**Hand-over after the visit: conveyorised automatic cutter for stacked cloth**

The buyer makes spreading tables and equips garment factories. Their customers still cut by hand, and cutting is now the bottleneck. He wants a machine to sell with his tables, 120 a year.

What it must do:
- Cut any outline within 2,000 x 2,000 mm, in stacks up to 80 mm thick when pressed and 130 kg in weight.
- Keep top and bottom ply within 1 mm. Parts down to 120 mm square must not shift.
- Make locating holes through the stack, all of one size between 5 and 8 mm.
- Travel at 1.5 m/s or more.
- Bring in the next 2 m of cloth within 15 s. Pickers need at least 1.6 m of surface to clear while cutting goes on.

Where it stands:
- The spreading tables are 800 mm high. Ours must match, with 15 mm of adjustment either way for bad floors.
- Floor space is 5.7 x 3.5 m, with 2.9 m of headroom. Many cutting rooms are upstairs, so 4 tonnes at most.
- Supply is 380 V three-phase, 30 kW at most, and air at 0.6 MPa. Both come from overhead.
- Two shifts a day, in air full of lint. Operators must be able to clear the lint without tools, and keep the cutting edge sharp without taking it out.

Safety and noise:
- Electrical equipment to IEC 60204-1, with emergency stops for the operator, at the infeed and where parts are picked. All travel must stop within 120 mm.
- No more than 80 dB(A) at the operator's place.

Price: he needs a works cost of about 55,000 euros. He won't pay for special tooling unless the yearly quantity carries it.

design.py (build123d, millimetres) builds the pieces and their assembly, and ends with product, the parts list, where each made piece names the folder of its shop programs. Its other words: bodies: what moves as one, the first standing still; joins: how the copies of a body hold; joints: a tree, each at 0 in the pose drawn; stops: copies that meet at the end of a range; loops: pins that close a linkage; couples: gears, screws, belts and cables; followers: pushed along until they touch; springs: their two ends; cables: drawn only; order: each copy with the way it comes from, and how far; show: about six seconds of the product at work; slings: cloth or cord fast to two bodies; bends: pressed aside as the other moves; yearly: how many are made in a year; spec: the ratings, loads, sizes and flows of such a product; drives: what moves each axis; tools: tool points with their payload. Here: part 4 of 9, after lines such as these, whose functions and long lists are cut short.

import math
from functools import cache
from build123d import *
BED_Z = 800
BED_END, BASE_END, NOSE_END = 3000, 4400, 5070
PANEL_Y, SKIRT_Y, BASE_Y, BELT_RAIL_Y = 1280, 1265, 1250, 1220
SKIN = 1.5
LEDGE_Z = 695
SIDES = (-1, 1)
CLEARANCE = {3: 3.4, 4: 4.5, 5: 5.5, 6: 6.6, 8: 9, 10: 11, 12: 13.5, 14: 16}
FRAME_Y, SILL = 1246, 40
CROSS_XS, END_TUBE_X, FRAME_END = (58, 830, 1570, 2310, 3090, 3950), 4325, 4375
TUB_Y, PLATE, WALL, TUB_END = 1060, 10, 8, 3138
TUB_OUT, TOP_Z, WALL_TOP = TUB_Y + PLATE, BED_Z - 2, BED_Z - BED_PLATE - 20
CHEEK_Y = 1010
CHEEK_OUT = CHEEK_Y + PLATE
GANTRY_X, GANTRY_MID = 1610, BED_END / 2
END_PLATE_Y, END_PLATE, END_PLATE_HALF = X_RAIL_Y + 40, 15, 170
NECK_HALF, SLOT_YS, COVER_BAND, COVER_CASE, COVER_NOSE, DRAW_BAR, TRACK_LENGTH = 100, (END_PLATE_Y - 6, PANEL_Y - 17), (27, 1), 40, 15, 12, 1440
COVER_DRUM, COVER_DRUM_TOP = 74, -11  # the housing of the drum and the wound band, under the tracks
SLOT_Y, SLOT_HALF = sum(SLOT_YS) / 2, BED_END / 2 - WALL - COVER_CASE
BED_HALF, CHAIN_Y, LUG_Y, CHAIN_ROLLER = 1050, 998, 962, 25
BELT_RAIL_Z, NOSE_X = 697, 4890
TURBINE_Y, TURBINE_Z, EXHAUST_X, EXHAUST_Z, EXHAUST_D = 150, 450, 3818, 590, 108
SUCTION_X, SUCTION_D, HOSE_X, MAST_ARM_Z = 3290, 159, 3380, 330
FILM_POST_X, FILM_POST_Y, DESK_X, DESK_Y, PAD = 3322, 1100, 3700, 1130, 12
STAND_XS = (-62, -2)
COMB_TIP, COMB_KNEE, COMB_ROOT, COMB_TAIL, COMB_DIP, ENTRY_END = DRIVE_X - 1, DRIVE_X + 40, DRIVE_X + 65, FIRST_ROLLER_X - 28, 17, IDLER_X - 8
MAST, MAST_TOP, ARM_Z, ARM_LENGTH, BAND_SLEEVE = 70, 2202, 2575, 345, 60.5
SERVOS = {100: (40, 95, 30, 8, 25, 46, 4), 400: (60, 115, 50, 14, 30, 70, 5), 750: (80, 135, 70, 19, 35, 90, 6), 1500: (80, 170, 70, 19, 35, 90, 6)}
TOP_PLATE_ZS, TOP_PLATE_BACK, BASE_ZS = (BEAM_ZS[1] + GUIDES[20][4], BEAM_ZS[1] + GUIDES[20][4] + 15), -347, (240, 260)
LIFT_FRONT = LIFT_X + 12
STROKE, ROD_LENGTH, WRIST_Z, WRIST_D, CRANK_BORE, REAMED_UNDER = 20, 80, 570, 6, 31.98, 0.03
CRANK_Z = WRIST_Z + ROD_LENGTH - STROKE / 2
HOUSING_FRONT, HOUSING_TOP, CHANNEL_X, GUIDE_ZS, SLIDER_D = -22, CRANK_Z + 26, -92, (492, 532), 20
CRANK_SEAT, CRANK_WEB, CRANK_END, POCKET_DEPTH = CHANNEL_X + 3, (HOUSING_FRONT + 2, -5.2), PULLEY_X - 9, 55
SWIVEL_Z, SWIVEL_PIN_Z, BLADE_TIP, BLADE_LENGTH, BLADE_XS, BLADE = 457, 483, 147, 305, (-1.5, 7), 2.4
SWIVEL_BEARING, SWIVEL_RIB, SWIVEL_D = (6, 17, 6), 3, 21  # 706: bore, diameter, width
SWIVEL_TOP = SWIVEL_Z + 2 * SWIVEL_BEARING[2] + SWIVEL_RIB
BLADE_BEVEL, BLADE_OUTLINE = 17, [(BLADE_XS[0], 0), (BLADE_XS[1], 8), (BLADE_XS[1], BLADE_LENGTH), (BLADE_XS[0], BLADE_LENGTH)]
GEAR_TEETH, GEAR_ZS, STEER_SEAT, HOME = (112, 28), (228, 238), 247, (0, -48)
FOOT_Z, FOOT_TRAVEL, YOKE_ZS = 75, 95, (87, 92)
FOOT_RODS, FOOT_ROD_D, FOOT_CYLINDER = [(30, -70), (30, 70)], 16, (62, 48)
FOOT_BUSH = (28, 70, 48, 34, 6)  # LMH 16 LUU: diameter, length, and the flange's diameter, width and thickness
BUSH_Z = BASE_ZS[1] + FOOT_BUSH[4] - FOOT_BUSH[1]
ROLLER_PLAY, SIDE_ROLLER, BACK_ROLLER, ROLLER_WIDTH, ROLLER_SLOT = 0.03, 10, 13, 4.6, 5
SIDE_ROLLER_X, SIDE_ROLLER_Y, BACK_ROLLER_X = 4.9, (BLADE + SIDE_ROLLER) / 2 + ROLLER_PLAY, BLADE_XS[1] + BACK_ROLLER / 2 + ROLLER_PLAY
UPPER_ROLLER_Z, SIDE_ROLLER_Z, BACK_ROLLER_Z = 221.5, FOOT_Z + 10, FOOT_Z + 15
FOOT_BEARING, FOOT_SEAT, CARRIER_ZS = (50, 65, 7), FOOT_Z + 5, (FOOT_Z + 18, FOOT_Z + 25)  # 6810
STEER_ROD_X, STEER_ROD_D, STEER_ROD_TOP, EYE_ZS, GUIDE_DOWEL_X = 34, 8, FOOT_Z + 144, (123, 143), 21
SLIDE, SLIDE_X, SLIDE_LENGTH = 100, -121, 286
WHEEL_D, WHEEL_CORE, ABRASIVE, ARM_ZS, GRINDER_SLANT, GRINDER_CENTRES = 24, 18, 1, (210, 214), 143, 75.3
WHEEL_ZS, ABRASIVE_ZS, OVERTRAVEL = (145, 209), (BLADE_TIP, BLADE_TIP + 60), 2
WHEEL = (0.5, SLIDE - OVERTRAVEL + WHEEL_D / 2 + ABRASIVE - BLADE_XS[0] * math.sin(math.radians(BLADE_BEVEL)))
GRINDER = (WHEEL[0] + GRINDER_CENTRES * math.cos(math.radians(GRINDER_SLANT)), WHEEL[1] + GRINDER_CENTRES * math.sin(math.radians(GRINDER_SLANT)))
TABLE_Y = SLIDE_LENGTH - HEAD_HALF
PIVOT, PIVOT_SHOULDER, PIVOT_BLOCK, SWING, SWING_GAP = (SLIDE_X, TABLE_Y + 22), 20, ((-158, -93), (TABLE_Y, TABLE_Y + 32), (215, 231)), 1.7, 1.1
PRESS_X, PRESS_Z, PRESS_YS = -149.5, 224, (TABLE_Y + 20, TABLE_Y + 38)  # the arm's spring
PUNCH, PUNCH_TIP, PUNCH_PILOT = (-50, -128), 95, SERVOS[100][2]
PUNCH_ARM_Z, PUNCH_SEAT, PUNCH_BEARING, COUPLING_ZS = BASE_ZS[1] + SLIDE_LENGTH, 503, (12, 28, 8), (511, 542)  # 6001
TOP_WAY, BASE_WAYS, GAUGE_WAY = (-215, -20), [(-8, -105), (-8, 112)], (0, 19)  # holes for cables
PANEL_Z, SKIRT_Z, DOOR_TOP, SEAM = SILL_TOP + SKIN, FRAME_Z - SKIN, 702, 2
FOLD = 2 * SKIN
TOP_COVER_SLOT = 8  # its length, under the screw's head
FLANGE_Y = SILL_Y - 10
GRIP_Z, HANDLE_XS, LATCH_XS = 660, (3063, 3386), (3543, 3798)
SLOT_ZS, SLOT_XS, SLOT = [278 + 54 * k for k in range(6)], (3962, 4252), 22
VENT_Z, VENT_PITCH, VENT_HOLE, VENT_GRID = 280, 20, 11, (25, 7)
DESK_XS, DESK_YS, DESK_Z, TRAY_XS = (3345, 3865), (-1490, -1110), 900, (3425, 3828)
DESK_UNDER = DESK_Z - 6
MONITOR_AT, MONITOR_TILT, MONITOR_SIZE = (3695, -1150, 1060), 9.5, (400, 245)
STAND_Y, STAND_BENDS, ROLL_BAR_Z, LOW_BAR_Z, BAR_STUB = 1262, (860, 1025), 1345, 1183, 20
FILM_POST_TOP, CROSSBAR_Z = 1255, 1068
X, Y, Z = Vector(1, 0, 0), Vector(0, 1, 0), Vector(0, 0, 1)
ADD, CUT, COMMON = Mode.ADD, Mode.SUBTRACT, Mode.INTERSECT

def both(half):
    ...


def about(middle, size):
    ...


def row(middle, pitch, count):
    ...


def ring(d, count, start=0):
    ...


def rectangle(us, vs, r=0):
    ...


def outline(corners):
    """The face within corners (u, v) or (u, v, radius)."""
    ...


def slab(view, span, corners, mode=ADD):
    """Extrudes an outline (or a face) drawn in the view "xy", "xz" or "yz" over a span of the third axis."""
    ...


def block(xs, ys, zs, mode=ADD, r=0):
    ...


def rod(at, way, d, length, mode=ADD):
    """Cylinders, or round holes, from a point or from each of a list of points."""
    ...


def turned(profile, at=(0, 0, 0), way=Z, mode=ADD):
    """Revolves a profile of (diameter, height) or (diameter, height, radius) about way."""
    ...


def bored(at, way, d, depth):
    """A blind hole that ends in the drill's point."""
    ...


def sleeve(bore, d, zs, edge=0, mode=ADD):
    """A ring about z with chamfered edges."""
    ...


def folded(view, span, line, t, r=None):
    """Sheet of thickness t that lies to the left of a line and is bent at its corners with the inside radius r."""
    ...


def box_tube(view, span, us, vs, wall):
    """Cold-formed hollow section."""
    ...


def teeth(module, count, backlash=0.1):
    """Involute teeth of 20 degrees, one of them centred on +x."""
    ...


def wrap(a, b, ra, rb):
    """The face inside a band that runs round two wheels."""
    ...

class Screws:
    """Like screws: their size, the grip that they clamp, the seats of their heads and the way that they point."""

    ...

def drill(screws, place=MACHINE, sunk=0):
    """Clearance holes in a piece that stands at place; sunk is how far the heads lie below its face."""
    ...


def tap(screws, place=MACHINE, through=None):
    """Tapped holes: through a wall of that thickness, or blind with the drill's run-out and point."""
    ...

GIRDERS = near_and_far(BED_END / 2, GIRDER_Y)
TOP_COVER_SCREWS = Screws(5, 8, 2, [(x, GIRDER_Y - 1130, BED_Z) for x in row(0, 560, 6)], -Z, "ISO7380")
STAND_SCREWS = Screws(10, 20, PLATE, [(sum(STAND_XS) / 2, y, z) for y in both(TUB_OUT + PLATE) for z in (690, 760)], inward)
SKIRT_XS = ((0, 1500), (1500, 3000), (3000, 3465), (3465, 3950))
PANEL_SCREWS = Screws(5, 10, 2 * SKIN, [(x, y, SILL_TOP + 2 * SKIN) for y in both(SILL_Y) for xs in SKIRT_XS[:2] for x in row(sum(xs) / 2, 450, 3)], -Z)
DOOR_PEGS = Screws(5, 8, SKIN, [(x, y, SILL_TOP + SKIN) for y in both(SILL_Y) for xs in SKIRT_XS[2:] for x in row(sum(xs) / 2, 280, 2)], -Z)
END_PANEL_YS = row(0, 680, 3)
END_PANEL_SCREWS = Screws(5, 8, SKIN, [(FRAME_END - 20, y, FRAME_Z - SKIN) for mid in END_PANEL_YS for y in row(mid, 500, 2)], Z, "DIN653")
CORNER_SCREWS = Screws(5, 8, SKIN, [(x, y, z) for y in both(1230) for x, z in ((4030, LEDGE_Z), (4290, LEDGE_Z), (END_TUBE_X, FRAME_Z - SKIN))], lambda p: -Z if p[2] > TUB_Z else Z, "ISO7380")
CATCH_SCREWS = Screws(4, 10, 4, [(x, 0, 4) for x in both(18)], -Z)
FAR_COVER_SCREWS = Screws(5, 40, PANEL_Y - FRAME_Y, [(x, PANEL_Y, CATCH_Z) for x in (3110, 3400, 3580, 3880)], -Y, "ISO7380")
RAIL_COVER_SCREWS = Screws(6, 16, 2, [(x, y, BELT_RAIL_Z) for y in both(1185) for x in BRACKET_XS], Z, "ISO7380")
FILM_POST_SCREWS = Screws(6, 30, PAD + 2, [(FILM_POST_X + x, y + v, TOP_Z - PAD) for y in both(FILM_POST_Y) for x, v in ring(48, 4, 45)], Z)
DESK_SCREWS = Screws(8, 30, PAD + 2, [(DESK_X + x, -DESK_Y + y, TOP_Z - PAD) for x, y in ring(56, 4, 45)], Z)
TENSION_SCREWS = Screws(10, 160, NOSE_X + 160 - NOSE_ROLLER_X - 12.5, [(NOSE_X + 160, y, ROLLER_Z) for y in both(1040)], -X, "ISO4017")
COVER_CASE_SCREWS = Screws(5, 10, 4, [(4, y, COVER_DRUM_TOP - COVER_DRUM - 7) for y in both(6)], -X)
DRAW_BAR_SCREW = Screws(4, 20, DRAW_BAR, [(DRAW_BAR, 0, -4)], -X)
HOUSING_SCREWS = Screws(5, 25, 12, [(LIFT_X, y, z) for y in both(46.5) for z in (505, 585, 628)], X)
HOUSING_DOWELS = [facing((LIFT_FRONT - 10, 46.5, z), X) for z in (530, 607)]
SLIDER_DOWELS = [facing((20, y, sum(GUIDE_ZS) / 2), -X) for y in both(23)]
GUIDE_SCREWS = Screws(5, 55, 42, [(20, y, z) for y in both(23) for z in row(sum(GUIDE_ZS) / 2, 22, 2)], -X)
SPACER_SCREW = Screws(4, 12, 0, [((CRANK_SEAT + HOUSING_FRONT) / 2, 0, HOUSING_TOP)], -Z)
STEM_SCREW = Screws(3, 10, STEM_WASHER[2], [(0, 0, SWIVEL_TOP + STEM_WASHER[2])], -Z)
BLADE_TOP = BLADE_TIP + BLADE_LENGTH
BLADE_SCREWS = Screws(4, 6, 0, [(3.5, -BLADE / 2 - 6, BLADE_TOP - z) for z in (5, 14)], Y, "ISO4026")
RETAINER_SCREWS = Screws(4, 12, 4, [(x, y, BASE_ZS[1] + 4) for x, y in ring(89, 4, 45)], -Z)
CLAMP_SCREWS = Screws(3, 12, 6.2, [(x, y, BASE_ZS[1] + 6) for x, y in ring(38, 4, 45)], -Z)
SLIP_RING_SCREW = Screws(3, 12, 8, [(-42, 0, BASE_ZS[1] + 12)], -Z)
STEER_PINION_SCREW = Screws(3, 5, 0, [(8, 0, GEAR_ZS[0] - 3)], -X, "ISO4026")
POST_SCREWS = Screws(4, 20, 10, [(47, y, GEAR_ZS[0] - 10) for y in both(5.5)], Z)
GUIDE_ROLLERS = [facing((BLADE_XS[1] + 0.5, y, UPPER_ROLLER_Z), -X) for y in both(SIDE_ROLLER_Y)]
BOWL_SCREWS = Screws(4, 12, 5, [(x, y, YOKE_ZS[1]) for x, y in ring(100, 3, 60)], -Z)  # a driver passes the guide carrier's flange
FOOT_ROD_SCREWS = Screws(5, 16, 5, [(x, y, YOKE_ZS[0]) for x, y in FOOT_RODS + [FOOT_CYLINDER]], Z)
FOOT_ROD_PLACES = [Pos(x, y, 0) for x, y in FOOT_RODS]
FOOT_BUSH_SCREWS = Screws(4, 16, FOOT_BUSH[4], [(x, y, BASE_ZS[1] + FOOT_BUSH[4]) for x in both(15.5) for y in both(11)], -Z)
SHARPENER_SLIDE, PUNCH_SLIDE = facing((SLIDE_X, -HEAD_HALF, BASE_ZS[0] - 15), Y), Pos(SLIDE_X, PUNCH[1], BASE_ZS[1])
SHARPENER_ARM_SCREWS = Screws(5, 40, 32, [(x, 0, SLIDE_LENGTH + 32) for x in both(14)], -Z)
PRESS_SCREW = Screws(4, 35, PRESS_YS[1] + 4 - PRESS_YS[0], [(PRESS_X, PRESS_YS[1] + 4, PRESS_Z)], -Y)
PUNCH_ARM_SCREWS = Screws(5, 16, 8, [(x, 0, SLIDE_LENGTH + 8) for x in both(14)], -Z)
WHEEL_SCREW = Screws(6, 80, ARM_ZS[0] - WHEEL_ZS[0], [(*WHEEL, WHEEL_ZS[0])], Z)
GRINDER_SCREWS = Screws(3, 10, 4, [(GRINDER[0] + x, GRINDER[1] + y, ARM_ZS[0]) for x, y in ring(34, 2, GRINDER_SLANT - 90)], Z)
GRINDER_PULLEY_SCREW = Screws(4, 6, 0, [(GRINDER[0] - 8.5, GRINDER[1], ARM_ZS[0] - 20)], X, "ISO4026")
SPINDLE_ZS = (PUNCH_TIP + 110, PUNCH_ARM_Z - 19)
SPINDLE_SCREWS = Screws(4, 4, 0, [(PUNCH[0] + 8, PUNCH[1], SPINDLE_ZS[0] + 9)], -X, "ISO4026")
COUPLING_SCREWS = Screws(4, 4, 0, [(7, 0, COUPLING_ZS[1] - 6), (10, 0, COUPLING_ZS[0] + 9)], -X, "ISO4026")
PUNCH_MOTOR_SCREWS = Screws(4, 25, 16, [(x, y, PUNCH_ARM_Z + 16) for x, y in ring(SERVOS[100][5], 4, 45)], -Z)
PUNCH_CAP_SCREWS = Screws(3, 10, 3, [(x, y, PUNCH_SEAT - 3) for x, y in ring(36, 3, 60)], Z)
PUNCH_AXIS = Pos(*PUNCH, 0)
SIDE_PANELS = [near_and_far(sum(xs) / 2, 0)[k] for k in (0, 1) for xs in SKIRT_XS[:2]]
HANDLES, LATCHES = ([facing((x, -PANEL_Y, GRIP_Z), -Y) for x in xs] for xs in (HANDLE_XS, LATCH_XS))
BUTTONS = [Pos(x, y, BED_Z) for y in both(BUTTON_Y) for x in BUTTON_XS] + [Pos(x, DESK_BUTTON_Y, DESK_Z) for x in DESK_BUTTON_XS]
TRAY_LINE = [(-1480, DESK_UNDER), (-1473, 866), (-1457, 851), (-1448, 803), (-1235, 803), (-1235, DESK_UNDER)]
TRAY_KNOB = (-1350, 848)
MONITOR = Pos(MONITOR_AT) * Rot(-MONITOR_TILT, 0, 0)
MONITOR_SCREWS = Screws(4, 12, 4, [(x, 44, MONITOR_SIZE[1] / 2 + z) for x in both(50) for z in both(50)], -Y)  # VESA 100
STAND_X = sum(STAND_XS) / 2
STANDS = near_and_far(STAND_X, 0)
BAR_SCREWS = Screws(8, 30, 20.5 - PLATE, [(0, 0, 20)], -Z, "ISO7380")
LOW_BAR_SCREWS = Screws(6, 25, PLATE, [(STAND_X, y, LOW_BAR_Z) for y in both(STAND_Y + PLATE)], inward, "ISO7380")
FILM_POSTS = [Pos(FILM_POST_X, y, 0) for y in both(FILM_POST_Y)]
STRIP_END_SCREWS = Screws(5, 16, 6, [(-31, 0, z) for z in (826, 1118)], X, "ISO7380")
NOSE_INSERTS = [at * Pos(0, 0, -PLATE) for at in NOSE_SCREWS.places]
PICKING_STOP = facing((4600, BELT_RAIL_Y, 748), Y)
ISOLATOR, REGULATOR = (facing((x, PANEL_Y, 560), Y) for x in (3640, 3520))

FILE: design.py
def make_crank_housing():
    xs, front = (LIFT_FRONT, HOUSING_FRONT), HOUSING_FRONT
    with BuildPart() as housing:
        slab("yz", xs, rectangle(both(54), (GUIDE_ZS[0], HOUSING_TOP), 10))
        block((LIFT_FRONT, CHANNEL_X), both(39), (0, 700), CUT)  # the belt's channel
        slab("yz", (front - POCKET_DEPTH, front), rectangle(both(42), (GUIDE_ZS[1] + 10, CRANK_Z - 28), 12), CUT)
        turned([(0, CHANNEL_X), (28, CHANNEL_X), (28, CRANK_SEAT), (CRANK_BORE, CRANK_SEAT), (CRANK_BORE, front - 0.5), (CRANK_BORE + 1, front), (0, front)], (0, 0, CRANK_Z), X, CUT)
        tap(HOUSING_SCREWS)
        tap(GUIDE_SCREWS)
        tap(SPACER_SCREW, through=10)
        for at in HOUSING_DOWELS:
            bored(at.position + X * 10, X, 5, 12)
        for at in SLIDER_DOWELS:
            bored((front, at.position.Y, at.position.Z), -X, 5, 11)
    return housing.part


def make_crank_spacer():
    with BuildPart() as spacer:
        sleeve(15.5, 19.5, (CRANK_SEAT + 9, HOUSING_FRONT - 9), 0.3)
    return spacer.part


def make_bearing_spacer():
    """A screw's tip locks it in the housing, so that it holds the rear bearing against its shoulder."""
    with BuildPart() as spacer:
        sleeve(28, 31.8, (CRANK_SEAT + 9, HOUSING_FRONT - 9), 0.3)
        rod((0, 0, SPACER_SCREW.places[0].position.X), X, SPACER_SCREW.d + 0.1, CRANK_BORE, CUT)
    return spacer.part


def make_crank():
    """The web is cut away beside the pin, so that its other half balances the pin, the rod's big end and 40 % of what slides."""
    end, web = CRANK_END, CRANK_WEB
    with BuildPart() as crank:
        turned([(0, end), (14, end), (15, end + 0.5), (15, HOUSING_FRONT), (19.5, HOUSING_FRONT), (19.5, web[0]), (60, web[0]), (60, web[1]), (0, web[1])])
        for side in SIDES:
            slab("xy", web, [(-4, side * 40), (0, side * 13, 9), (40, side * 11), (40, side * 40)], CUT)
        bored((STROKE / 2, 0, web[1]), -Z, 10 - REAMED_UNDER, 10.5)
        block((6.5, 10), both(10), (end, CHANNEL_X - 4), CUT)  # flat for the pulley's screw
    return crank.part


def make_crank_pin():
    with BuildPart() as pin:
        turned([(0, -15), (9, -15), (10, -14.5), (10, 5.2), (16, 5.2), (16, 7.5), (15, 8), (0, 8)])
    return pin.part


def make_connecting_rod():
    with BuildPart() as link:
        slab("xy", both(5), wrap((0, 0), (ROD_LENGTH, 0), 6.5, 10.5))
        slab("xy", both(5), rectangle((16, ROD_LENGTH - 17), both(3.5), 3.5), CUT)
        rod((0, 0, -5), Z, 8 - REAMED_UNDER, 10, CUT)
        rod((ROD_LENGTH, 0, -5), Z, 14 - REAMED_UNDER, 10, CUT)
    return link.part


def make_wrist_pin():
    with BuildPart() as pin:
        sleeve(0, WRIST_D, both(9), 0.4)
    return pin.part

def make_slider():
    """All that slides weighs 180 g: 800 N at 6000 rpm. Its running face has room for the hard anodising; the spigot and the pins' holes are masked."""
    low, shoulder, top, d, spigot = SWIVEL_TOP + 2, GUIDE_ZS[0] - 2, WRIST_Z + 9, SLIDER_D - 0.07, SWIVEL_BEARING[1] - 0.03
    with BuildPart() as slider:
        turned([(12, low), (spigot - 0.6, low), (spigot, low + 0.3), (spigot, shoulder), (d - 1, shoulder), (d, shoulder + 0.5), (d, top - 0.5), (d - 1, top), (0, top), (0, low + 4), (12, low + 4)])
        block(both(5.1), both(20), (WRIST_Z - 9, top), CUT)
        bored((0, 0, top), -Z, 10, 75)
        rod((-10, 0, WRIST_Z), X, WRIST_D - REAMED_UNDER, 20, CUT)
        rod((0, -10, SWIVEL_PIN_Z), Y, 4, 20, CUT)
    return slider.part


def make_slider_guide():
    with BuildPart() as guide:
        block((HOUSING_FRONT, 20), both(32), GUIDE_ZS, r=2)
        turned([(0, GUIDE_ZS[0]), (26, GUIDE_ZS[0]), (26, GUIDE_ZS[1] - 0.5), (27, GUIDE_ZS[1]), (0, GUIDE_ZS[1])], mode=CUT)
        drill(GUIDE_SCREWS)
        rod([at.position for at in SLIDER_DOWELS], -X, 5, 20 - HOUSING_FRONT, CUT)
    return guide.part


def bush(bore, d, zs, flange, up):
    """A flanged bronze bush with the bore that it has once it is pressed in; zs is its length below the flange."""
    (low, top), d = zs, d + 0.03
    profile = [(bore + 0.6, low), (d - 1, low), (d, low + 0.5), (d, top), (flange, top), (flange, top + up), (bore + 0.6, top + up), (bore, top + up - 0.3), (bore, low + 0.3)]
    with BuildPart() as part:
        turned(profile)
    return part.part


def make_slider_bush():
    return bush(SLIDER_D, 26, GUIDE_ZS, 32, 3)


def make_swivel_housing():
    """Two angular contact bearings stand back to back on its rib; the stem screw preloads them. The blade pulls 270 N each way, a fifth of their static rating."""
    low, top, seat, width = SWIVEL_Z, GUIDE_ZS[0] - 2, SWIVEL_BEARING[1] - 0.02, SWIVEL_BEARING[2]
    with BuildPart() as housing:
        turned([(seat, low + 0.3), (seat + 0.6, low), (SWIVEL_D - 1, low), (SWIVEL_D, low + 0.5), (SWIVEL_D, top), (seat + 0.6, top), (seat, top - 0.3),
                (seat, low + width + SWIVEL_RIB), (14, low + width + SWIVEL_RIB), (14, low + width), (seat, low + width)])
        rod((0, -SWIVEL_D, SWIVEL_PIN_Z), Y, 4 - REAMED_UNDER, 2 * SWIVEL_D, CUT)
    return housing.part


def make_blade_holder():
    low = BLADE_TOP - 20
    with BuildPart() as holder:
        turned([(0, low), (17, low), (18, low + 0.5), (18, SWIVEL_Z - 1.5), (9, SWIVEL_Z - 1.5), (9, SWIVEL_Z), (6, SWIVEL_Z), (6, SWIVEL_TOP - 0.4), (5.4, SWIVEL_TOP - 0.1), (0, SWIVEL_TOP - 0.1)])
        block(both(10), (-BLADE / 2 - 0.1, BLADE / 2), (low, BLADE_TOP), CUT)
        rod([at.position - Y * 3 for at in BLADE_SCREWS.places], Y, 4, 21, CUT)  # M4
        tap(STEM_SCREW)
    return holder.part


def make_blade():
    """2.4 x 8.5, bevelled from both sides. With the knife raised and the visor off, it swings forward out of its holder and is drawn up out of the sleeve."""
    edge = BLADE_XS[0]
    run = BLADE / 2 / math.tan(math.radians(BLADE_BEVEL))
    with BuildPart() as blade:
        slab("xy", (0, BLADE), BLADE_OUTLINE)
        for z in (0, BLADE):
            slab("xz", (-1, BLADE_LENGTH), [(edge, BLADE / 2), (edge + run, z), (edge, z)], CUT)
    return blade.part


# ---------------------------------------------------------------- Steering
def make_retainer():
    with BuildPart() as retainer:
        block(both(49), both(49), (BASE_ZS[1], BASE_ZS[1] + 4), r=24)
        rod((0, 0, BASE_ZS[1]), Z, 73, 4, CUT)
        rod((*HOME, BASE_ZS[1]), Z, 11, 4, CUT)
        drill(RETAINER_SCREWS)
        tap(SLIP_RING_SCREW, through=4)
    return retainer.part


def make_steering_sleeve():
    top = BASE_ZS[1] - 0.2
    with BuildPart() as gear:
        slab("xy", GEAR_ZS, teeth(1, GEAR_TEETH[0]))
        turned([(0, GEAR_ZS[1]), (57, GEAR_ZS[1]), (57, STEER_SEAT), (50, STEER_SEAT), (50, top - 0.5), (49, top), (0, top)])
        sleeve(0, 23, (GEAR_ZS[0], top), mode=CUT)
        rod((*GAUGE_WAY, top), -Z, 3.5, 40, CUT)
        rod((STEER_ROD_X, 0, GEAR_ZS[0]), Z, STEER_ROD_D + 1, 10, CUT)
        rod((*HOME, GEAR_ZS[0]), Z, 8.5, 10, CUT)  # the home switch sees this hole
        bored((GUIDE_DOWEL_X, 0, GEAR_ZS[0]), Z, 5, 10)
        tap(CLAMP_SCREWS)
        tap(POST_SCREWS, through=10)
    return gear.part


def make_clamp_ring():
    z = BASE_ZS[1]
    with BuildPart() as clamp:
        turned([(23, z), (57, z), (57, z + 6), (29, z + 6), (29, z + 27.5), (28, z + 28), (23, z + 28)])
        rod((*GAUGE_WAY, z), Z, 3.5, 6, CUT)
        drill(CLAMP_SCREWS)
    return clamp.part


def make_slip_ring():
    z = BASE_ZS[1] + 12
    with BuildPart() as stator:
        sleeve(44.1, 64, (z, z + 16))
        block((-47, -37), both(6), (z - 8, z))
        block((-38, -30), both(6), (z - 4, z + 4))
        drill(SLIP_RING_SCREW)
    return stator.part


def make_steering_pinion():
    with BuildPart() as pinion:
        slab("xy", GEAR_ZS, Rot(0, 0, 180 / GEAR_TEETH[1]) * teeth(1, GEAR_TEETH[1]))
        sleeve(0, 18, (GEAR_ZS[0] - 7, GEAR_ZS[0]))
        sleeve(0, SERVOS[100][3], (GEAR_ZS[0] - 7, GEAR_ZS[1]), mode=CUT)
        rod((0, 0, STEER_PINION_SCREW.places[0].position.Z), X, 3, 10, CUT)  # M3
    return pinion.part


def make_home_switch():
    with BuildPart() as switch:
        sleeve(0, 8, (0, 40), 0.5)
    return switch.part


def make_blade_guide():
    """The upper guide: its two rollers never lose the blade, and its eye steers the lower guide's rod. The sharpener reaches the blade below the rollers."""
    top, nose, (low, high), eye = GEAR_ZS[0], BLADE_XS[1] + 0.5, EYE_ZS, STEER_ROD_X + 8
    with BuildPart() as guide:
        slab("xz", both(11), [(16, low), (eye, low), (eye, high), (26, high, 3.2), (26, top - 10, 3.2), (52, top - 10), (52, top), (nose, top), (nose, top - 12), (16, top - 12, 3.2)])
        rod((STEER_ROD_X, 0, low), Z, STEER_ROD_D + 2, high - low, CUT)
        rod((STEER_ROD_X, 0, top - 10), Z, STEER_ROD_D + 1, 10, CUT)
        bored((GUIDE_DOWEL_X, 0, top), -Z, 5, 10)
        tap(Screws(3, 8, 0, [at.position for at in GUIDE_ROLLERS], X))
        drill(POST_SCREWS)
    return guide.part


@cache
def make_guide_roller():
    with BuildPart() as roller:
        turned([(0, -7), (3, -7), (3, 0), (5, 0), (5, 0.5), (10, 0.5), (10, 4.5), (5, 4.5), (5, 6), (0, 6)])
    return roller.part


def make_strain_gauge():
    """It reads the side force on the upper rollers, which rises as the blade bends in the lay."""
    with BuildPart() as gauge:
        block((12, 26), (11, 13), (GEAR_ZS[0] - 10, GEAR_ZS[0] - 2))
    return gauge.part


def make_guide_carrier():
    """The lower guide: two rollers flank the blade and a third takes its back, just above the lay. The rollers' curves lead the point in."""
    low, seat, (under, top), slot = FOOT_SEAT, FOOT_BEARING[0], CARRIER_ZS, ROLLER_SLOT / 2
    with BuildPart() as carrier:
        turned([(0, low), (seat - 1, low), (seat, low + 0.5), (seat, YOKE_ZS[0]), (54, YOKE_ZS[0]), (54, under), (80, under), (80, top - 0.5), (79, top), (52, top), (52, top - 3), (0, top - 3)])
        block((-6, BACK_ROLLER_X + 9), both(slot), (low, top), CUT, slot)
        block(about(SIDE_ROLLER_X, ROLLER_SLOT), both(SIDE_ROLLER_Y + 8), (low, top), CUT, slot)
        rod((STEER_ROD_X, 0, under), Z, STEER_ROD_D - REAMED_UNDER, top - under, CUT)
        for y in both(SIDE_ROLLER_Y):
            bored((seat / 2, y, SIDE_ROLLER_Z), -X, 3 - REAMED_UNDER, 31)
        bored((BACK_ROLLER_X, 27, BACK_ROLLER_Z), -Y, 4 - REAMED_UNDER, 40)
    return carrier.part


def make_steering_rod():
    with BuildPart() as shaft:
        sleeve(0, STEER_ROD_D, (CARRIER_ZS[0], STEER_ROD_TOP))
    return shaft.part


# ---------------------------------------------------------------- Presser foot
def make_foot_bowl():
    """Its rim rises at 21 degrees, so that it rides up over the ends of plies."""
    top, seat = YOKE_ZS[0], FOOT_BEARING[1]
    with BuildPart() as bowl:
        turned([(22, FOOT_Z), (84, FOOT_Z), (130, top - 3), (130, top), (seat + 1, top), (seat, top - 0.5), (seat, FOOT_SEAT), (61, FOOT_SEAT), (61, FOOT_Z + 3), (22, FOOT_Z + 3)])
        tap(BOWL_SCREWS, through=top - FOOT_Z)
    return bowl.part


def make_foot_yoke():
    with BuildPart() as yoke:
        sleeve(0, 112, YOKE_ZS)
        for at in FOOT_RODS + [FOOT_CYLINDER]:
            slab("xy", YOKE_ZS, wrap((0, 0), at, 30, 12))
        sleeve(0, 61, YOKE_ZS, mode=CUT)  # its edge holds the bearing's outer ring
        drill(BOWL_SCREWS)
        drill(FOOT_ROD_SCREWS)
    return yoke.part


@cache
def make_foot_rod():
    with BuildPart() as guide:
        sleeve(0, FOOT_ROD_D, (YOKE_ZS[1], 355))
        tap(FOOT_ROD_SCREWS, FOOT_ROD_PLACES[0])
    return guide.part


@cache
def make_foot_bush():
    """A long ball bush: neither the cylinder's pull beside the rods nor the drag of the lay cocks the foot."""
    (d, _, flange, width, thick), z = FOOT_BUSH, BASE_ZS[1]
    with BuildPart() as ball_bush:
        sleeve(0, flange, (z, z + thick))
        block(both(flange), both(width / 2), (z, z + thick), COMMON)
        sleeve(0, d, (BUSH_Z, z))
        sleeve(0, FOOT_ROD_D + 0.03, (BUSH_Z, z + thick), mode=CUT)
        drill(FOOT_BUSH_SCREWS)
    return ball_bush.part


@cache
def make_foot_spring():
    with BuildPart() as spring:
        sleeve(18.2, 21, (0, BUSH_Z - YOKE_ZS[1]))
    return spring.part


def make_foot_cylinder():
    low, z = BASE_ZS
    with BuildPart() as barrel:
        turned([(8.1, low), (20, low), (20, z), (26, z), (26, z + FOOT_TRAVEL + 45), (0, z + FOOT_TRAVEL + 45), (0, z + FOOT_TRAVEL + 30), (20, z + FOOT_TRAVEL + 30), (20, z + 20), (8.1, z + 20)])
    return barrel.part


def make_foot_piston():
    z = BASE_ZS[1] + 20 + FOOT_Z
    with BuildPart() as piston:
        turned([(0, YOKE_ZS[1]), (8, YOKE_ZS[1]), (8, z), (19.9, z), (19.9, z + 10), (0, z + 10)])
        tap(FOOT_ROD_SCREWS, Pos(*FOOT_CYLINDER, 0))
    return piston.part


# ---------------------------------------------------------------- Sharpener and punch
@cache
def make_slide_body():
    with BuildPart() as body:
        block(both(36), both(15), (0, 170), r=3)
        turned([(0, 40), (25, 40), (25, SLIDE + 50), (10.1, SLIDE + 50), (10.1, 170), (0, 170)], mode=CUT)
        rod([(x, 0, 8) for x in both(26)], Z, 12.1, 170, CUT)
    return body.part


def slide_body(cut, screws):
    with BuildPart() as body:
        add(make_slide_body())
        cut(screws)
    return body.part


def slide_table(screws):
    with BuildPart() as table:
        block(both(36), both(14), (SLIDE_LENGTH - 12, SLIDE_LENGTH), r=3)
        turned([(0, SLIDE + 40), (24.9, SLIDE + 40), (24.9, SLIDE + 50), (10, SLIDE + 50), (10, SLIDE_LENGTH), (0, SLIDE_LENGTH)])
        rod([(x, 0, SLIDE + 10) for x in both(26)], Z, 12, SLIDE_LENGTH - SLIDE - 10)
        tap(screws, through=11)
    return table.part


def make_sharpener_bracket():
    xs, ys, zs = PIVOT_BLOCK
    with BuildPart() as bracket:
        block(xs, ys, zs)
        rod((*PIVOT, zs[0]), Z, 12, zs[1] - zs[0], CUT)
        rod((PRESS_X, PRESS_YS[0], PRESS_Z), Y, 8.5, ys[1] - PRESS_YS[0], CUT)
        tap(PRESS_SCREW, through=PRESS_YS[0] - ys[0])
        drill(SHARPENER_ARM_SCREWS.on(SHARPENER_SLIDE))
    return bracket.part


def make_pivot_screw():
    z = PIVOT_SHOULDER
    with BuildPart() as screw:  # ISO 7379
        turned([(0, -11), (5, -11), (6, -10.5), (6, 0), (7.97, 0), (7.97, z), (13, z), (13, z + 5.5), (0, z + 5.5)])
        slab("xy", (z + 2, z + 5.5), ring(4 / math.cos(math.pi / 6), 6), CUT)
    return screw.part


def make_sharpener_spring():
    with BuildPart() as spring:
        sleeve(5.9, 7.5, (0, PRESS_YS[1] - PRESS_YS[0]))
    return spring.part


def make_sharpener_arm():
    """It swings on its pivot; the spring presses its tab out against the head of the screw that sets the infeed, and its heel meets the slide at the other end of the swing."""
    left, front, tab, (wx, wy), gx = PIVOT_BLOCK[0][0], TABLE_Y + SWING_GAP, PRESS_YS[1] + 4, WHEEL, GRINDER[0]
    with BuildPart() as arm:
        folded("yz", (left, 2 * PRESS_X - left), [(tab - 18, ARM_ZS[0]), (tab, ARM_ZS[0]), (tab, PRESS_Z + 8)], 4)
        slab("xy", ARM_ZS, [(left, tab - 10), (left, front), (SLIDE_X - 15, front), (SLIDE_X + 38, front + 5, 4), (wx + 2, wy - 10, 6), (wx + 10, wy + 2, 6), (gx + 15, tab + 3, 12), (gx - 25, tab + 3, 8), (SLIDE_X + 20, tab - 10, 8)])
        for at, width in [(Vector(GRINDER), 14.2)] + [(at.position, CLEARANCE[3]) for at in GRINDER_SCREWS.places]:  # the motor slides to tension the belt
            slab("xy", ARM_ZS, Pos(at.X, at.Y) * Rot(0, 0, GRINDER_SLANT) * outline(rectangle(both(width / 2 + 2), both(width / 2), width / 2)), CUT)
        rod((PRESS_X, PRESS_YS[1], PRESS_Z), Y, 5.5, 4, CUT)
        rod((*PIVOT, ARM_ZS[0]), Z, 6, 4, CUT)  # M6
        tap(WHEEL_SCREW, through=4)
    return arm.part


def make_sharpener_motor():
    z = ARM_ZS[1]
    with BuildPart() as motor:
        turned([(6.1, z - 3), (14, z - 3), (14, z), (45, z), (45, z + 22), (41, z + 24), (0, z + 24), (0, z + 20), (24.1, z + 20), (24.1, z + 6), (6.1, z + 6)], (*GRINDER, 0))
        tap(GRINDER_SCREWS)
    return motor.part


def make_sharpener_rotor():
    z = ARM_ZS[1]
    with BuildPart() as rotor:
        turned([(0, z - 35), (6, z - 35), (6, z + 6.05), (24, z + 6.05), (24, z + 19.95), (0, z + 19.95)])
        block((-4, -2.5), both(4), (z - 35, z - 12), CUT)  # flat
    return rotor.part


def make_sharpener_pulley():
    low, top = WHEEL_ZS
    with BuildPart() as pulley:
        turned([(6, low), (WHEEL_D - 0.8, low), (WHEEL_D, low + 18), (WHEEL_D, top - 18), (WHEEL_D - 0.8, top), (6, top)])  # crowned
        rod((0, 0, GRINDER_PULLEY_SCREW.places[0].position.Z), -X, 4, WHEEL_D, CUT)  # M4
    return pulley.part


def make_contact_wheel():
    """A soft tyre on it spreads the pressure along the edge."""
    (low, top), d = WHEEL_ZS, WHEEL_CORE
    with BuildPart() as wheel:
        turned([(13.6, low), (d - 1, low), (d, low + 0.5), (d, top - 0.5), (d - 1, top), (13.6, top), (12.99, top - 0.3), (12.99, top - 5), (11, top - 5), (11, low + 5), (12.99, low + 5), (12.99, low + 0.3)])
    return wheel.part


def make_abrasive_belt():
    r = WHEEL_D / 2
    with BuildPart() as belt:
        slab("xy", ABRASIVE_ZS, wrap(WHEEL, GRINDER, r + ABRASIVE, r + ABRASIVE) - wrap(WHEEL, GRINDER, r, r))
    return belt.part


def make_punch_arm():
    z = PUNCH_ARM_Z
    with BuildPart() as arm:
        block((SLIDE_X - 28, PUNCH[0] + 23), about(PUNCH[1], 46), (z, z + 8), r=5)
        rod((*PUNCH, z), Z, PUNCH_PILOT + 0.05, 8, CUT)
        drill(PUNCH_ARM_SCREWS.on(PUNCH_SLIDE))
        drill(PUNCH_MOTOR_SCREWS.on(PUNCH_AXIS))
    return arm.part


def make_punch_housing():
    """Its bearing takes the punch's thrust, so that none reaches the servo."""
    top, low, (_, seat, width) = PUNCH_ARM_Z, PUNCH_SEAT, PUNCH_BEARING
    with BuildPart() as housing:
        turned([(seat + 1, low), (44, low), (44, top - 18), (56, top - 18), (56, top), (PUNCH_PILOT, top), (PUNCH_PILOT, top + 3.5), (PUNCH_PILOT - 1, top + 4), (24, top + 4), (24, low + width), (seat, low + width), (seat, low + 0.5)])
        rod((0, 0, COUPLING_SCREWS.places[1].position.Z), X, 5.5, 25, CUT)  # way to the coupling's screw
        tap(PUNCH_MOTOR_SCREWS)
        tap(PUNCH_CAP_SCREWS)
    return housing.part


def make_punch_cap():
    with BuildPart() as cap:
        sleeve(24, 44, (PUNCH_SEAT - 3, PUNCH_SEAT))
        drill(PUNCH_CAP_SCREWS)
    return cap.part


def make_punch_coupling():
    low, top = COUPLING_ZS
    with BuildPart() as coupling:
        turned([(PUNCH_BEARING[0], low), (16, low), (16, low + 2), (21, low + 2), (21, top), (8, top), (8, SPINDLE_ZS[1] + 1), (PUNCH_BEARING[0], SPINDLE_ZS[1] + 1)])
        rod([(0, 0, at.position.Z) for at in COUPLING_SCREWS.places], X, 4, 12, CUT)
    return coupling.part


def make_punch_spindle():
    (low, top), journal = SPINDLE_ZS, PUNCH_BEARING[0]
    with BuildPart() as spindle:
        turned([(0, low), (16, low), (16, PUNCH_SEAT), (journal, PUNCH_SEAT), (journal, top - 0.5), (journal - 1, top), (0, top)])
        bored((0, 0, low), Z, 8, 20)
        rod([(0, 0, at.position.Z) for at in SPINDLE_SCREWS.places], X, 4, 9, CUT)  # M4
    return spindle.part


def make_punch_bush():
    return bush(16.06, 22, (-36, 0), 26, 3)


def make_punch():
    with BuildPart() as punch:
        turned([(6, 0), (6.2, 0), (8, 5), (8, 130), (6, 130)])
        block((1, 5), both(5), (88, 104), CUT)  # the slugs leave here
    return punch.part

# ---------------------------------------------------------------- Side covers
def end_flanges(xs, y, zs, depth):
    """The face of a side cover at y with its two upright flanges."""
    back, ends = y - math.copysign(depth, y), sorted(xs, reverse=y > 0)
    folded("xy", (zs[0] + FOLD, zs[1] - FOLD), [(ends[0], back), (ends[0], y), (ends[1], y), (ends[1], back)], SKIN)


@cache
def make_side_panel():
    half, lip = (SKIRT_XS[0][1] - SEAM) / 2, -SLOT_YS[1]
    with BuildPart() as panel:
        folded("yz", both(half - FOLD), [(lip, BED_Z - 10), (lip, BED_Z), (-PANEL_Y, BED_Z), (-PANEL_Y, PANEL_Z), (-FLANGE_Y, PANEL_Z)], SKIN)
        end_flanges(both(half), -PANEL_Y, (PANEL_Z, BED_Z - 9), 14)
        drill(PANEL_SCREWS, SIDE_PANELS[0])
    return panel.part


def skirt(xs, screws):
    half = (xs[1] - xs[0] - SEAM) / 2
    with BuildPart() as sheet:
        folded("yz", both(half - FOLD), [(-FLANGE_Y, PANEL_Z), (-SKIRT_Y, PANEL_Z), (-SKIRT_Y, SKIRT_Z), (-FRAME_Y - 2, SKIRT_Z)], SKIN)
        end_flanges(both(half), -SKIRT_Y, (SKIRT_Z, PANEL_Z), 16)
        drill(screws, Pos(sum(xs) / 2, 0, 0))
    return sheet.part


@cache
def make_long_skirt():
    return skirt(SKIRT_XS[0], PANEL_SCREWS)


@cache
def make_left_skirt():
    return skirt(SKIRT_XS[2], DOOR_PEGS)


@cache
def make_right_skirt():
    return skirt(SKIRT_XS[3], DOOR_PEGS)


@cache
def make_top_cover():
    """The gantry's end plate and cables run in the slot along its outer edge, between the cover bands. A screw near the middle places it; the others pass slotted holes."""
    edge, slot, inner, (start, end) = 1 - SLOT_YS[1], -SLOT_YS[0], -BED_HALF - 1, about(GANTRY_MID, 2 * SLOT_HALF)
    seats, d = [at.position - Z * TOP_Z for at in TOP_COVER_SCREWS.on(GIRDERS[0]).places], CLEARANCE[TOP_COVER_SCREWS.d]
    fixed = seats.pop(len(seats) // 2)
    with BuildPart() as cover:
        slab("xy", (0, 2), [(0, edge), (start, edge), (start, slot, 1), (end, slot, 1), (end, edge), (BED_END, edge), (BED_END, -TUB_Y), (COMB_ROOT - 0.3, -TUB_Y),
                            (COMB_ROOT - 0.3, inner), (ENTRY_END + 0.3, inner), (ENTRY_END + 0.3, -TUB_Y), (0, -TUB_Y)])
        rod(fixed, -Z, d, 2, CUT)
        for at in seats:
            slab("xy", (0, 2), rectangle(about(at.X, TOP_COVER_SLOT), about(at.Y, d), d / 2), CUT)
    return cover.part


@cache
def make_band_track():
    with BuildPart() as track:
        block(both(TRACK_LENGTH / 2), both(5), both(2.5))
    return track.part


@cache
def make_cover_case():
    """The band runs over its nose to the sprung drum inside, to which it is bonded; the wound part is not drawn"""
    half, top, low = COVER_BAND[0] / 2, COVER_DRUM_TOP, COVER_DRUM_TOP - COVER_DRUM
    with BuildPart() as case:
        slab("xz", both(half), [(0, low - 14), (4, low - 14), (4, top), (COVER_CASE, top), (COVER_CASE, -0.5), (0, -0.5)])
        slab("xz", both(half + 2), [(0, low), (COVER_DRUM, low, 30), (COVER_DRUM, top, 30), (0, top)])
        block((COVER_CASE - 4, COVER_CASE + COVER_NOSE), both(9), (-8, -0.5))
        block((COVER_CASE + 1, COVER_CASE + COVER_NOSE), both(9), (-0.5, 0))
        drill(COVER_CASE_SCREWS)
    return case.part


@cache
def make_cover_band(length):
    """The length that is drawn out of the case."""
    width, thick = COVER_BAND
    with BuildPart() as band:
        block(both(width / 2), (0, thick), (0, length))
    return band.part


@cache
def make_draw_bar():
    with BuildPart() as bar:
        block((0, DRAW_BAR), both(END_PLATE / 2), (-8, 0))
        drill(DRAW_BAR_SCREW)
    return bar.part


def peg_holes():
    """A door stands on the heads of the skirt's screws."""
    rod([at.position for at in DOOR_PEGS.places], Z, 9.5, SKIN, CUT)


def cut_outs(places, size):
    for at in places:
        slab("xz", (-PANEL_Y, SKIN - PANEL_Y), rectangle(about(at.position.X, size[0]), about(GRIP_Z, size[1]), 2), CUT)


def make_left_door():
    left, right = SKIRT_XS[2][0] + SEAM / 2, SKIRT_XS[2][1] - SEAM / 2
    with BuildPart() as door:
        folded("yz", (left + FOLD, right - FOLD), [(-BASE_Y, DOOR_TOP), (-PANEL_Y, DOOR_TOP), (-PANEL_Y, PANEL_Z), (-FLANGE_Y, PANEL_Z)], SKIN)
        end_flanges((left, right), -PANEL_Y, (PANEL_Z, DOOR_TOP), PANEL_Y - BASE_Y)
        cut_outs(HANDLES, (66, 30))
        peg_holes()
    return door.part


def make_right_door():
    left, right = SKIRT_XS[3][0] + SEAM / 2, SKIRT_XS[3][1]
    with BuildPart() as door:
        slab("xz", (-PANEL_Y, SKIN - PANEL_Y), [(left + FOLD, PANEL_Z + FOLD), (right, PANEL_Z + FOLD), (right, DOOR_TOP, 35), (left + FOLD, DOOR_TOP)])
        folded("yz", (left + FOLD, right - FOLD), [(-PANEL_Y, PANEL_Z + 20), (-PANEL_Y, PANEL_Z), (-FLANGE_Y, PANEL_Z)], SKIN)
        folded("xy", (PANEL_Z + FOLD, DOOR_TOP - FOLD), [(left, -BASE_Y), (left, -PANEL_Y), (left + 20, -PANEL_Y)], SKIN)
        cut_outs(LATCHES, (80, 26))
        peg_holes()
    return door.part


def make_door_rim():
    """The strip that follows the door's round corner."""
    left, right = SKIRT_XS[3][0] + SEAM / 2 + FOLD, SKIRT_XS[3][1]
    with BuildPart() as rim:
        folded("xz", (SKIN - PANEL_Y, -BASE_Y), [(right, PANEL_Z + FOLD), (right, DOOR_TOP), (left, DOOR_TOP)], SKIN, 35 - SKIN)
    return rim.part


@cache
def make_door_handle():
    with BuildPart() as handle:
        block(both(36), both(18), (0, 2), r=3)
        block(both(33), both(15), (-20, 0), r=2)
        block(both(30), (-12, 5), (-18, 2), CUT, 2)
    return handle.part


@cache
def make_door_latch():
    with BuildPart() as latch:
        block(both(42), both(15), (0, 2), r=4)
        block(both(40), both(13), (-22, 0), r=2)
        block((-36, 10), both(9), (-3, 2), CUT, 2)
        block((-34, 8), both(7), (-3, 1.5), r=2)
        turned([(15, -1), (18, -1), (18, 2), (15, 2)], (25, 0, 0), mode=CUT)
        block(about(25, 2), both(5), (-4, 2), CUT)
    return latch.part


@cache
def make_catch(reach):
    with BuildPart() as catch:
        block(both(25), both(8), (0, 4), r=3)
        block(both(12), both(8), (0, reach))
        drill(CATCH_SCREWS)
    return catch.part


def far_panel(xs):
    left, right = xs[0] + SEAM / 2, xs[1] - SEAM / 2
    folded("yz", (left + FOLD, right - FOLD), [(FLANGE_Y, PANEL_Z), (PANEL_Y, PANEL_Z), (PANEL_Y, DOOR_TOP), (BASE_Y, DOOR_TOP)], SKIN)
    end_flanges((left, right), PANEL_Y, (PANEL_Z, DOOR_TOP), PANEL_Y - BASE_Y)
    drill(FAR_COVER_SCREWS)
    peg_holes()


def make_far_door():
    with BuildPart() as door:  # the way to both drive chains
        far_panel(SKIRT_XS[2])
    return door.part


def make_far_cover():
    with BuildPart() as cover:
        far_panel(SKIRT_XS[3])
        rod((EXHAUST_X, PANEL_Y, EXHAUST_Z), -Y, EXHAUST_D + 4, SKIN, CUT)
        slab("xz", (PANEL_Y - SKIN, PANEL_Y), rectangle(about(EXHAUST_X, MAST + 4), about(MAST_ARM_Z + MAST / 2, MAST + 4), 6), CUT)
        rod([ISOLATOR.position, REGULATOR.position], -Y, 22.3, SKIN, CUT)
    return cover.part


# ---------------------------------------------------------------- Base under the belt
@cache
def make_near_corner():
    left = SKIRT_XS[3][1] + SEAM
    with BuildPart() as corner:
        folded("xy", (SKIRT_Z + FOLD, LEDGE_Z - FOLD), [(left, -BASE_Y), (BASE_END, -BASE_Y), (BASE_END, -CHEEK_OUT - SEAM / 2)], SKIN)
        folded("yz", (left, BASE_END - FOLD), [(-FLANGE_Y, LEDGE_Z), (-BASE_Y, LEDGE_Z), (-BASE_Y, SKIRT_Z), (-FLANGE_Y, SKIRT_Z)], SKIN)
        for z in SLOT_ZS:
            low, high = about(z, SLOT)
            slab("xz", (-BASE_Y, SKIN - BASE_Y), [(SLOT_XS[0], low), (SLOT_XS[1], low, 8), (SLOT_XS[1], high, 8), (SLOT_XS[0], high)], CUT)
        drill(CORNER_SCREWS)
    return corner.part


def make_far_corner():
    with BuildPart() as corner:
        add(mirror(make_near_corner(), Plane.XZ, mode=Mode.PRIVATE))
    return corner.part


@cache
def make_slot_mat():
    """The light filter mat behind the slots."""
    with BuildPart() as mat:
        slab("xz", (0, 2), rectangle(both((SLOT_XS[1] - SLOT_XS[0]) / 2 + 8), (SLOT_ZS[0] - 22, SLOT_ZS[-1] + 22), 3))
    return mat.part


@cache
def make_end_panel():
    half, back = (END_PANEL_YS[1] - END_PANEL_YS[0] - SEAM) / 2, FRAME_END - 32
    vents = [(y - z / math.sqrt(3), VENT_Z + z) for z in row(0, VENT_PITCH * math.sqrt(3) / 2, VENT_GRID[1]) for y in row(0, VENT_PITCH, VENT_GRID[0])]
    with BuildPart() as panel:
        folded("xz", both(half - FOLD), [(back, SKIRT_Z), (BASE_END, SKIRT_Z), (BASE_END, LEDGE_Z), (back, LEDGE_Z)], SKIN)
        folded("xy", (SKIRT_Z + FOLD, LEDGE_Z - FOLD), [(BASE_END - 20, -half), (BASE_END, -half), (BASE_END, half), (BASE_END - 20, half)], SKIN)
        rod([(BASE_END, y, z) for y, z in vents], -X, VENT_HOLE, SKIN, CUT)
        drill(END_PANEL_SCREWS)
    return panel.part


@cache
def make_panel_foam():
    with BuildPart() as foam:
        slab("yz", (BASE_END - SKIN - 10, BASE_END - SKIN), rectangle(both(325), (VENT_Z + 80, LEDGE_Z - 40), 5))
    return foam.part

# ---------------------------------------------------------------- Belt rails
def belt_rail():
    folded("yz", (BED_END, NOSE_X), [(-CHEEK_Y, BED_Z), (-BELT_RAIL_Y, BED_Z), (-BELT_RAIL_Y, BELT_RAIL_Z), (-1170, BELT_RAIL_Z)], 2)
    block((BED_END, TUB_END), (-TUB_Y, 0), (TOP_Z, BED_Z), CUT)  # round the comb
    rod([at.position for at in BUTTONS[:2]], -Z, 19.2, 2, CUT)
    drill(RAIL_COVER_SCREWS)
    drill(FILM_POST_SCREWS)


def make_near_belt_rail():
    with BuildPart() as rail:
        belt_rail()
        rod((DESK_X, -DESK_Y, BED_Z), -Z, 30, 2, CUT)
        drill(DESK_SCREWS)
    return rail.part


def make_far_belt_rail():
    with BuildPart() as rail:
        belt_rail()
        mirror(about=Plane.XZ, mode=Mode.REPLACE)
        rod(PICKING_STOP.position, -Y, 22.3, 2, CUT)
    return rail.part


@cache
def make_near_nose():
    r, wall, taper = (BED_Z - BELT_RAIL_Z) / 2, 3, 18
    side = lambda inset: [(NOSE_X - 1, inset - BELT_RAIL_Y), (NOSE_END + 1, inset + taper - BELT_RAIL_Y), (NOSE_END + 1, 0), (NOSE_X - 1, 0)]
    round_end = lambda inset: [(NOSE_X, BELT_RAIL_Z + inset), (NOSE_END - inset, BELT_RAIL_Z + inset, r - inset), (NOSE_END - inset, BED_Z - inset, r - inset), (NOSE_X, BED_Z - inset)]
    with BuildPart() as room:
        slab("xz", (-BELT_RAIL_Y, -CHEEK_OUT), round_end(wall))
        slab("xy", (0, BED_Z), side(wall), COMMON)
        block((NOSE_X, NOSE_X + 24), (-1195, -1070), (0, 745), CUT)  # the boss for its two screws
    with BuildPart() as nose:
        slab("xz", (-BELT_RAIL_Y, -CHEEK_OUT), round_end(0))
        slab("xy", (0, BED_Z), side(0), COMMON)
        add(room.part, mode=CUT)
        rod([at.position for at in BUTTONS[2:4]], -Z, 19.2, wall, CUT)
        rod([at.position for at in NOSE_INSERTS], X, 7, 24, CUT)
        rod(TENSION_SCREWS.places[0].position, X, 24, 30, CUT)  # way for the socket that tensions the belt
    return nose.part


def make_far_nose():
    with BuildPart() as nose:
        add(mirror(make_near_nose(), Plane.XZ, mode=Mode.PRIVATE))
    return nose.part


@cache
def make_flush_button():
    with BuildPart() as button:
        turned([(0, -26), (19, -26), (19, 0), (22, 0), (21, 1.5), (15, 1.5), (15, 0.8), (0, 0.8)])
    return button.part


# ---------------------------------------------------------------- Desk
def make_desk_pedestal():
    with BuildPart() as pedestal:
        turned([(30, BED_Z), (76, BED_Z), (76, BED_Z + 30), (40, BED_Z + 34), (40, DESK_UNDER - 50), (30, DESK_UNDER - 50)])
        tap(DESK_SCREWS, Pos(DESK_X, -DESK_Y, 0))
    return pedestal.part


def make_desk_arm():
    with BuildPart() as arm:
        box_tube("yz", (3400, 3888), about(-DESK_Y, 50), (DESK_UNDER - 50, DESK_UNDER), 3)
        rod((DESK_X, -DESK_Y, BED_Z), Z, 22, 100, CUT)
        rod((DESK_X, -DESK_Y, DESK_UNDER - 25), -Y, 14, 30, CUT)
    return arm.part


def make_arm_cap():
    with BuildPart() as cap:
        slab("yz", (3888, 3890), rectangle(about(-DESK_Y, 50), (DESK_UNDER - 50, DESK_UNDER), 4.5))
    return cap.part


def make_desk_top():
    with BuildPart() as top:
        block(DESK_XS, DESK_YS, (DESK_UNDER, DESK_Z), r=45)
        rod([at.position for at in BUTTONS[8:]], -Z, 19.2, 6, CUT)
        rod((DESK_X, -DESK_Y, DESK_Z), -Z, 22, 6, CUT)
    return top.part


def make_desk_tray():
    with BuildPart() as tray:
        folded("yz", TRAY_XS, [(TRAY_LINE[0][0], DESK_UNDER - 0.4)] + TRAY_LINE[1:], 2)
        rod((DESK_X, TRAY_LINE[-1][0], DESK_UNDER - 25), -Y, 14, 2, CUT)
        for x in (TRAY_XS[0] + 65, TRAY_XS[1] - 65):  # hand holes for the nuts of the switches
            block(about(x, 90), about(TRAY_KNOB[0], 100), about(TRAY_LINE[-2][1], 10), CUT, 15)
    return tray.part


@cache
def make_tray_end():
    with BuildPart() as end:
        slab("yz", (0, 2), TRAY_LINE)
        rod((0, *TRAY_KNOB), X, 22.3, 2, CUT)
        rod([(0, -1458, 880), (0, -1436, 822)], X, 13, 2, CUT)  # for the leads of keyboard and mouse
    return end.part


@cache
def make_rotary_switch():
    with BuildPart() as switch:
        turned([(0, -40), (22, -40), (22, 0), (66, 0), (62, 6), (0, 6)])
        block(both(6), both(27), (6, 18), r=3)
    return switch.part


def make_monitor_neck():
    back = [tuple((MONITOR * Pos(0, 44, z)).position)[1:] for z in (-15, MONITOR_SIZE[1] / 2 + 62)]
    with BuildPart() as neck:
        folded("yz", about(MONITOR_AT[0], 116), [(-1150, DESK_Z)] + back, 4)
        extrude(MONITOR * (Plane.XZ * outline(rectangle(both(10), (10, 40), 10))), 50, dir=MONITOR.y_axis.direction, mode=CUT)  # cable way
        drill(MONITOR_SCREWS.on(MONITOR))
    return neck.part


def make_monitor():
    width, height = MONITOR_SIZE
    with BuildPart() as monitor:
        slab("xz", (0, 20), rectangle(both(width / 2), (0, height), 5))
        slab("xz", (20, 40), rectangle(both(120), about(height / 2, 150), 20))
        slab("xz", (0, 1.5), rectangle(both(width / 2 - 14), (14, height - 12)), CUT)
        tap(MONITOR_SCREWS)
    return monitor.part


# ---------------------------------------------------------------- Film stand and posts
@cache
def make_film_upright():
    half = (STAND_XS[1] - STAND_XS[0]) / 2
    with BuildPart() as upright:
        folded("yz", both(half), [(-TUB_OUT, 660), (-TUB_OUT, STAND_BENDS[0]), (-STAND_Y, STAND_BENDS[1]), (-STAND_Y, ROLL_BAR_Z + half)], PLATE, 15)
        slab("xz", (-1300, 0), [(-half, 0), (half, 0), (half, ROLL_BAR_Z + half - 0.5, half - 1), (-half, ROLL_BAR_Z + half - 0.5, half - 1)], COMMON)
        rod([(0, -STAND_Y, z) for z in (1075, LOW_BAR_Z)], -Y, CLEARANCE[6], PLATE, CUT)
        slab("xz", (-STAND_Y - PLATE, -STAND_Y), rectangle(both(BAR_STUB / 2 + 0.2), (ROLL_BAR_Z - BAR_STUB / 2, ROLL_BAR_Z + 60), BAR_STUB / 2 + 0.2), CUT)  # the roll bar's cradle, behind its cap
        drill(STAND_SCREWS, STANDS[0])
    return upright.part


def make_roll_bar():
    with BuildPart() as bar:
        rod((0, 4 - STAND_Y, 0), Y, 42, 2 * STAND_Y - 8)
        rod((0, -STAND_Y, 0), Y, 36, 2 * STAND_Y, CUT)
    return bar.part


@cache
def make_bar_plug():
    with BuildPart() as plug:
        turned([(0, -36), (34, -36), (35.6, -34), (35.6, -4), (42, -4), (42, 0), (BAR_STUB, 0), (BAR_STUB, PLATE - 1), (BAR_STUB - 1, PLATE - 0.5), (0, PLATE - 0.5)])
        tap(BAR_SCREWS)
    return plug.part


@cache
def make_bar_cap():
    with BuildPart() as cap:
        sleeve(CLEARANCE[8], 72, (PLATE, 20))
        chamfer(cap.edges().sort_by(SortBy.LENGTH)[-2:], 2)
    return cap.part


def make_low_bar():
    with BuildPart() as bar:
        rod((STAND_X, -STAND_Y, LOW_BAR_Z), Y, 25, 2 * STAND_Y)
        tap(LOW_BAR_SCREWS)
    return bar.part


@cache
def make_film_post():
    zs = (BED_Z, FILM_POST_TOP - 3)
    with BuildPart() as post:
        block(both(25), both(25), zs, r=3)
        block(both(11), both(16), zs, CUT, 4)
        for side in SIDES:
            block(both(4), (side * 21, side * 25), zs, CUT)
        tap(FILM_POST_SCREWS, FILM_POSTS[0])
        tap(STRIP_END_SCREWS, through=14)
    return post.part


@cache
def make_post_cap():
    with BuildPart() as cap:
        block(both(25), both(25), (-3, 0), r=3)
    return cap.part
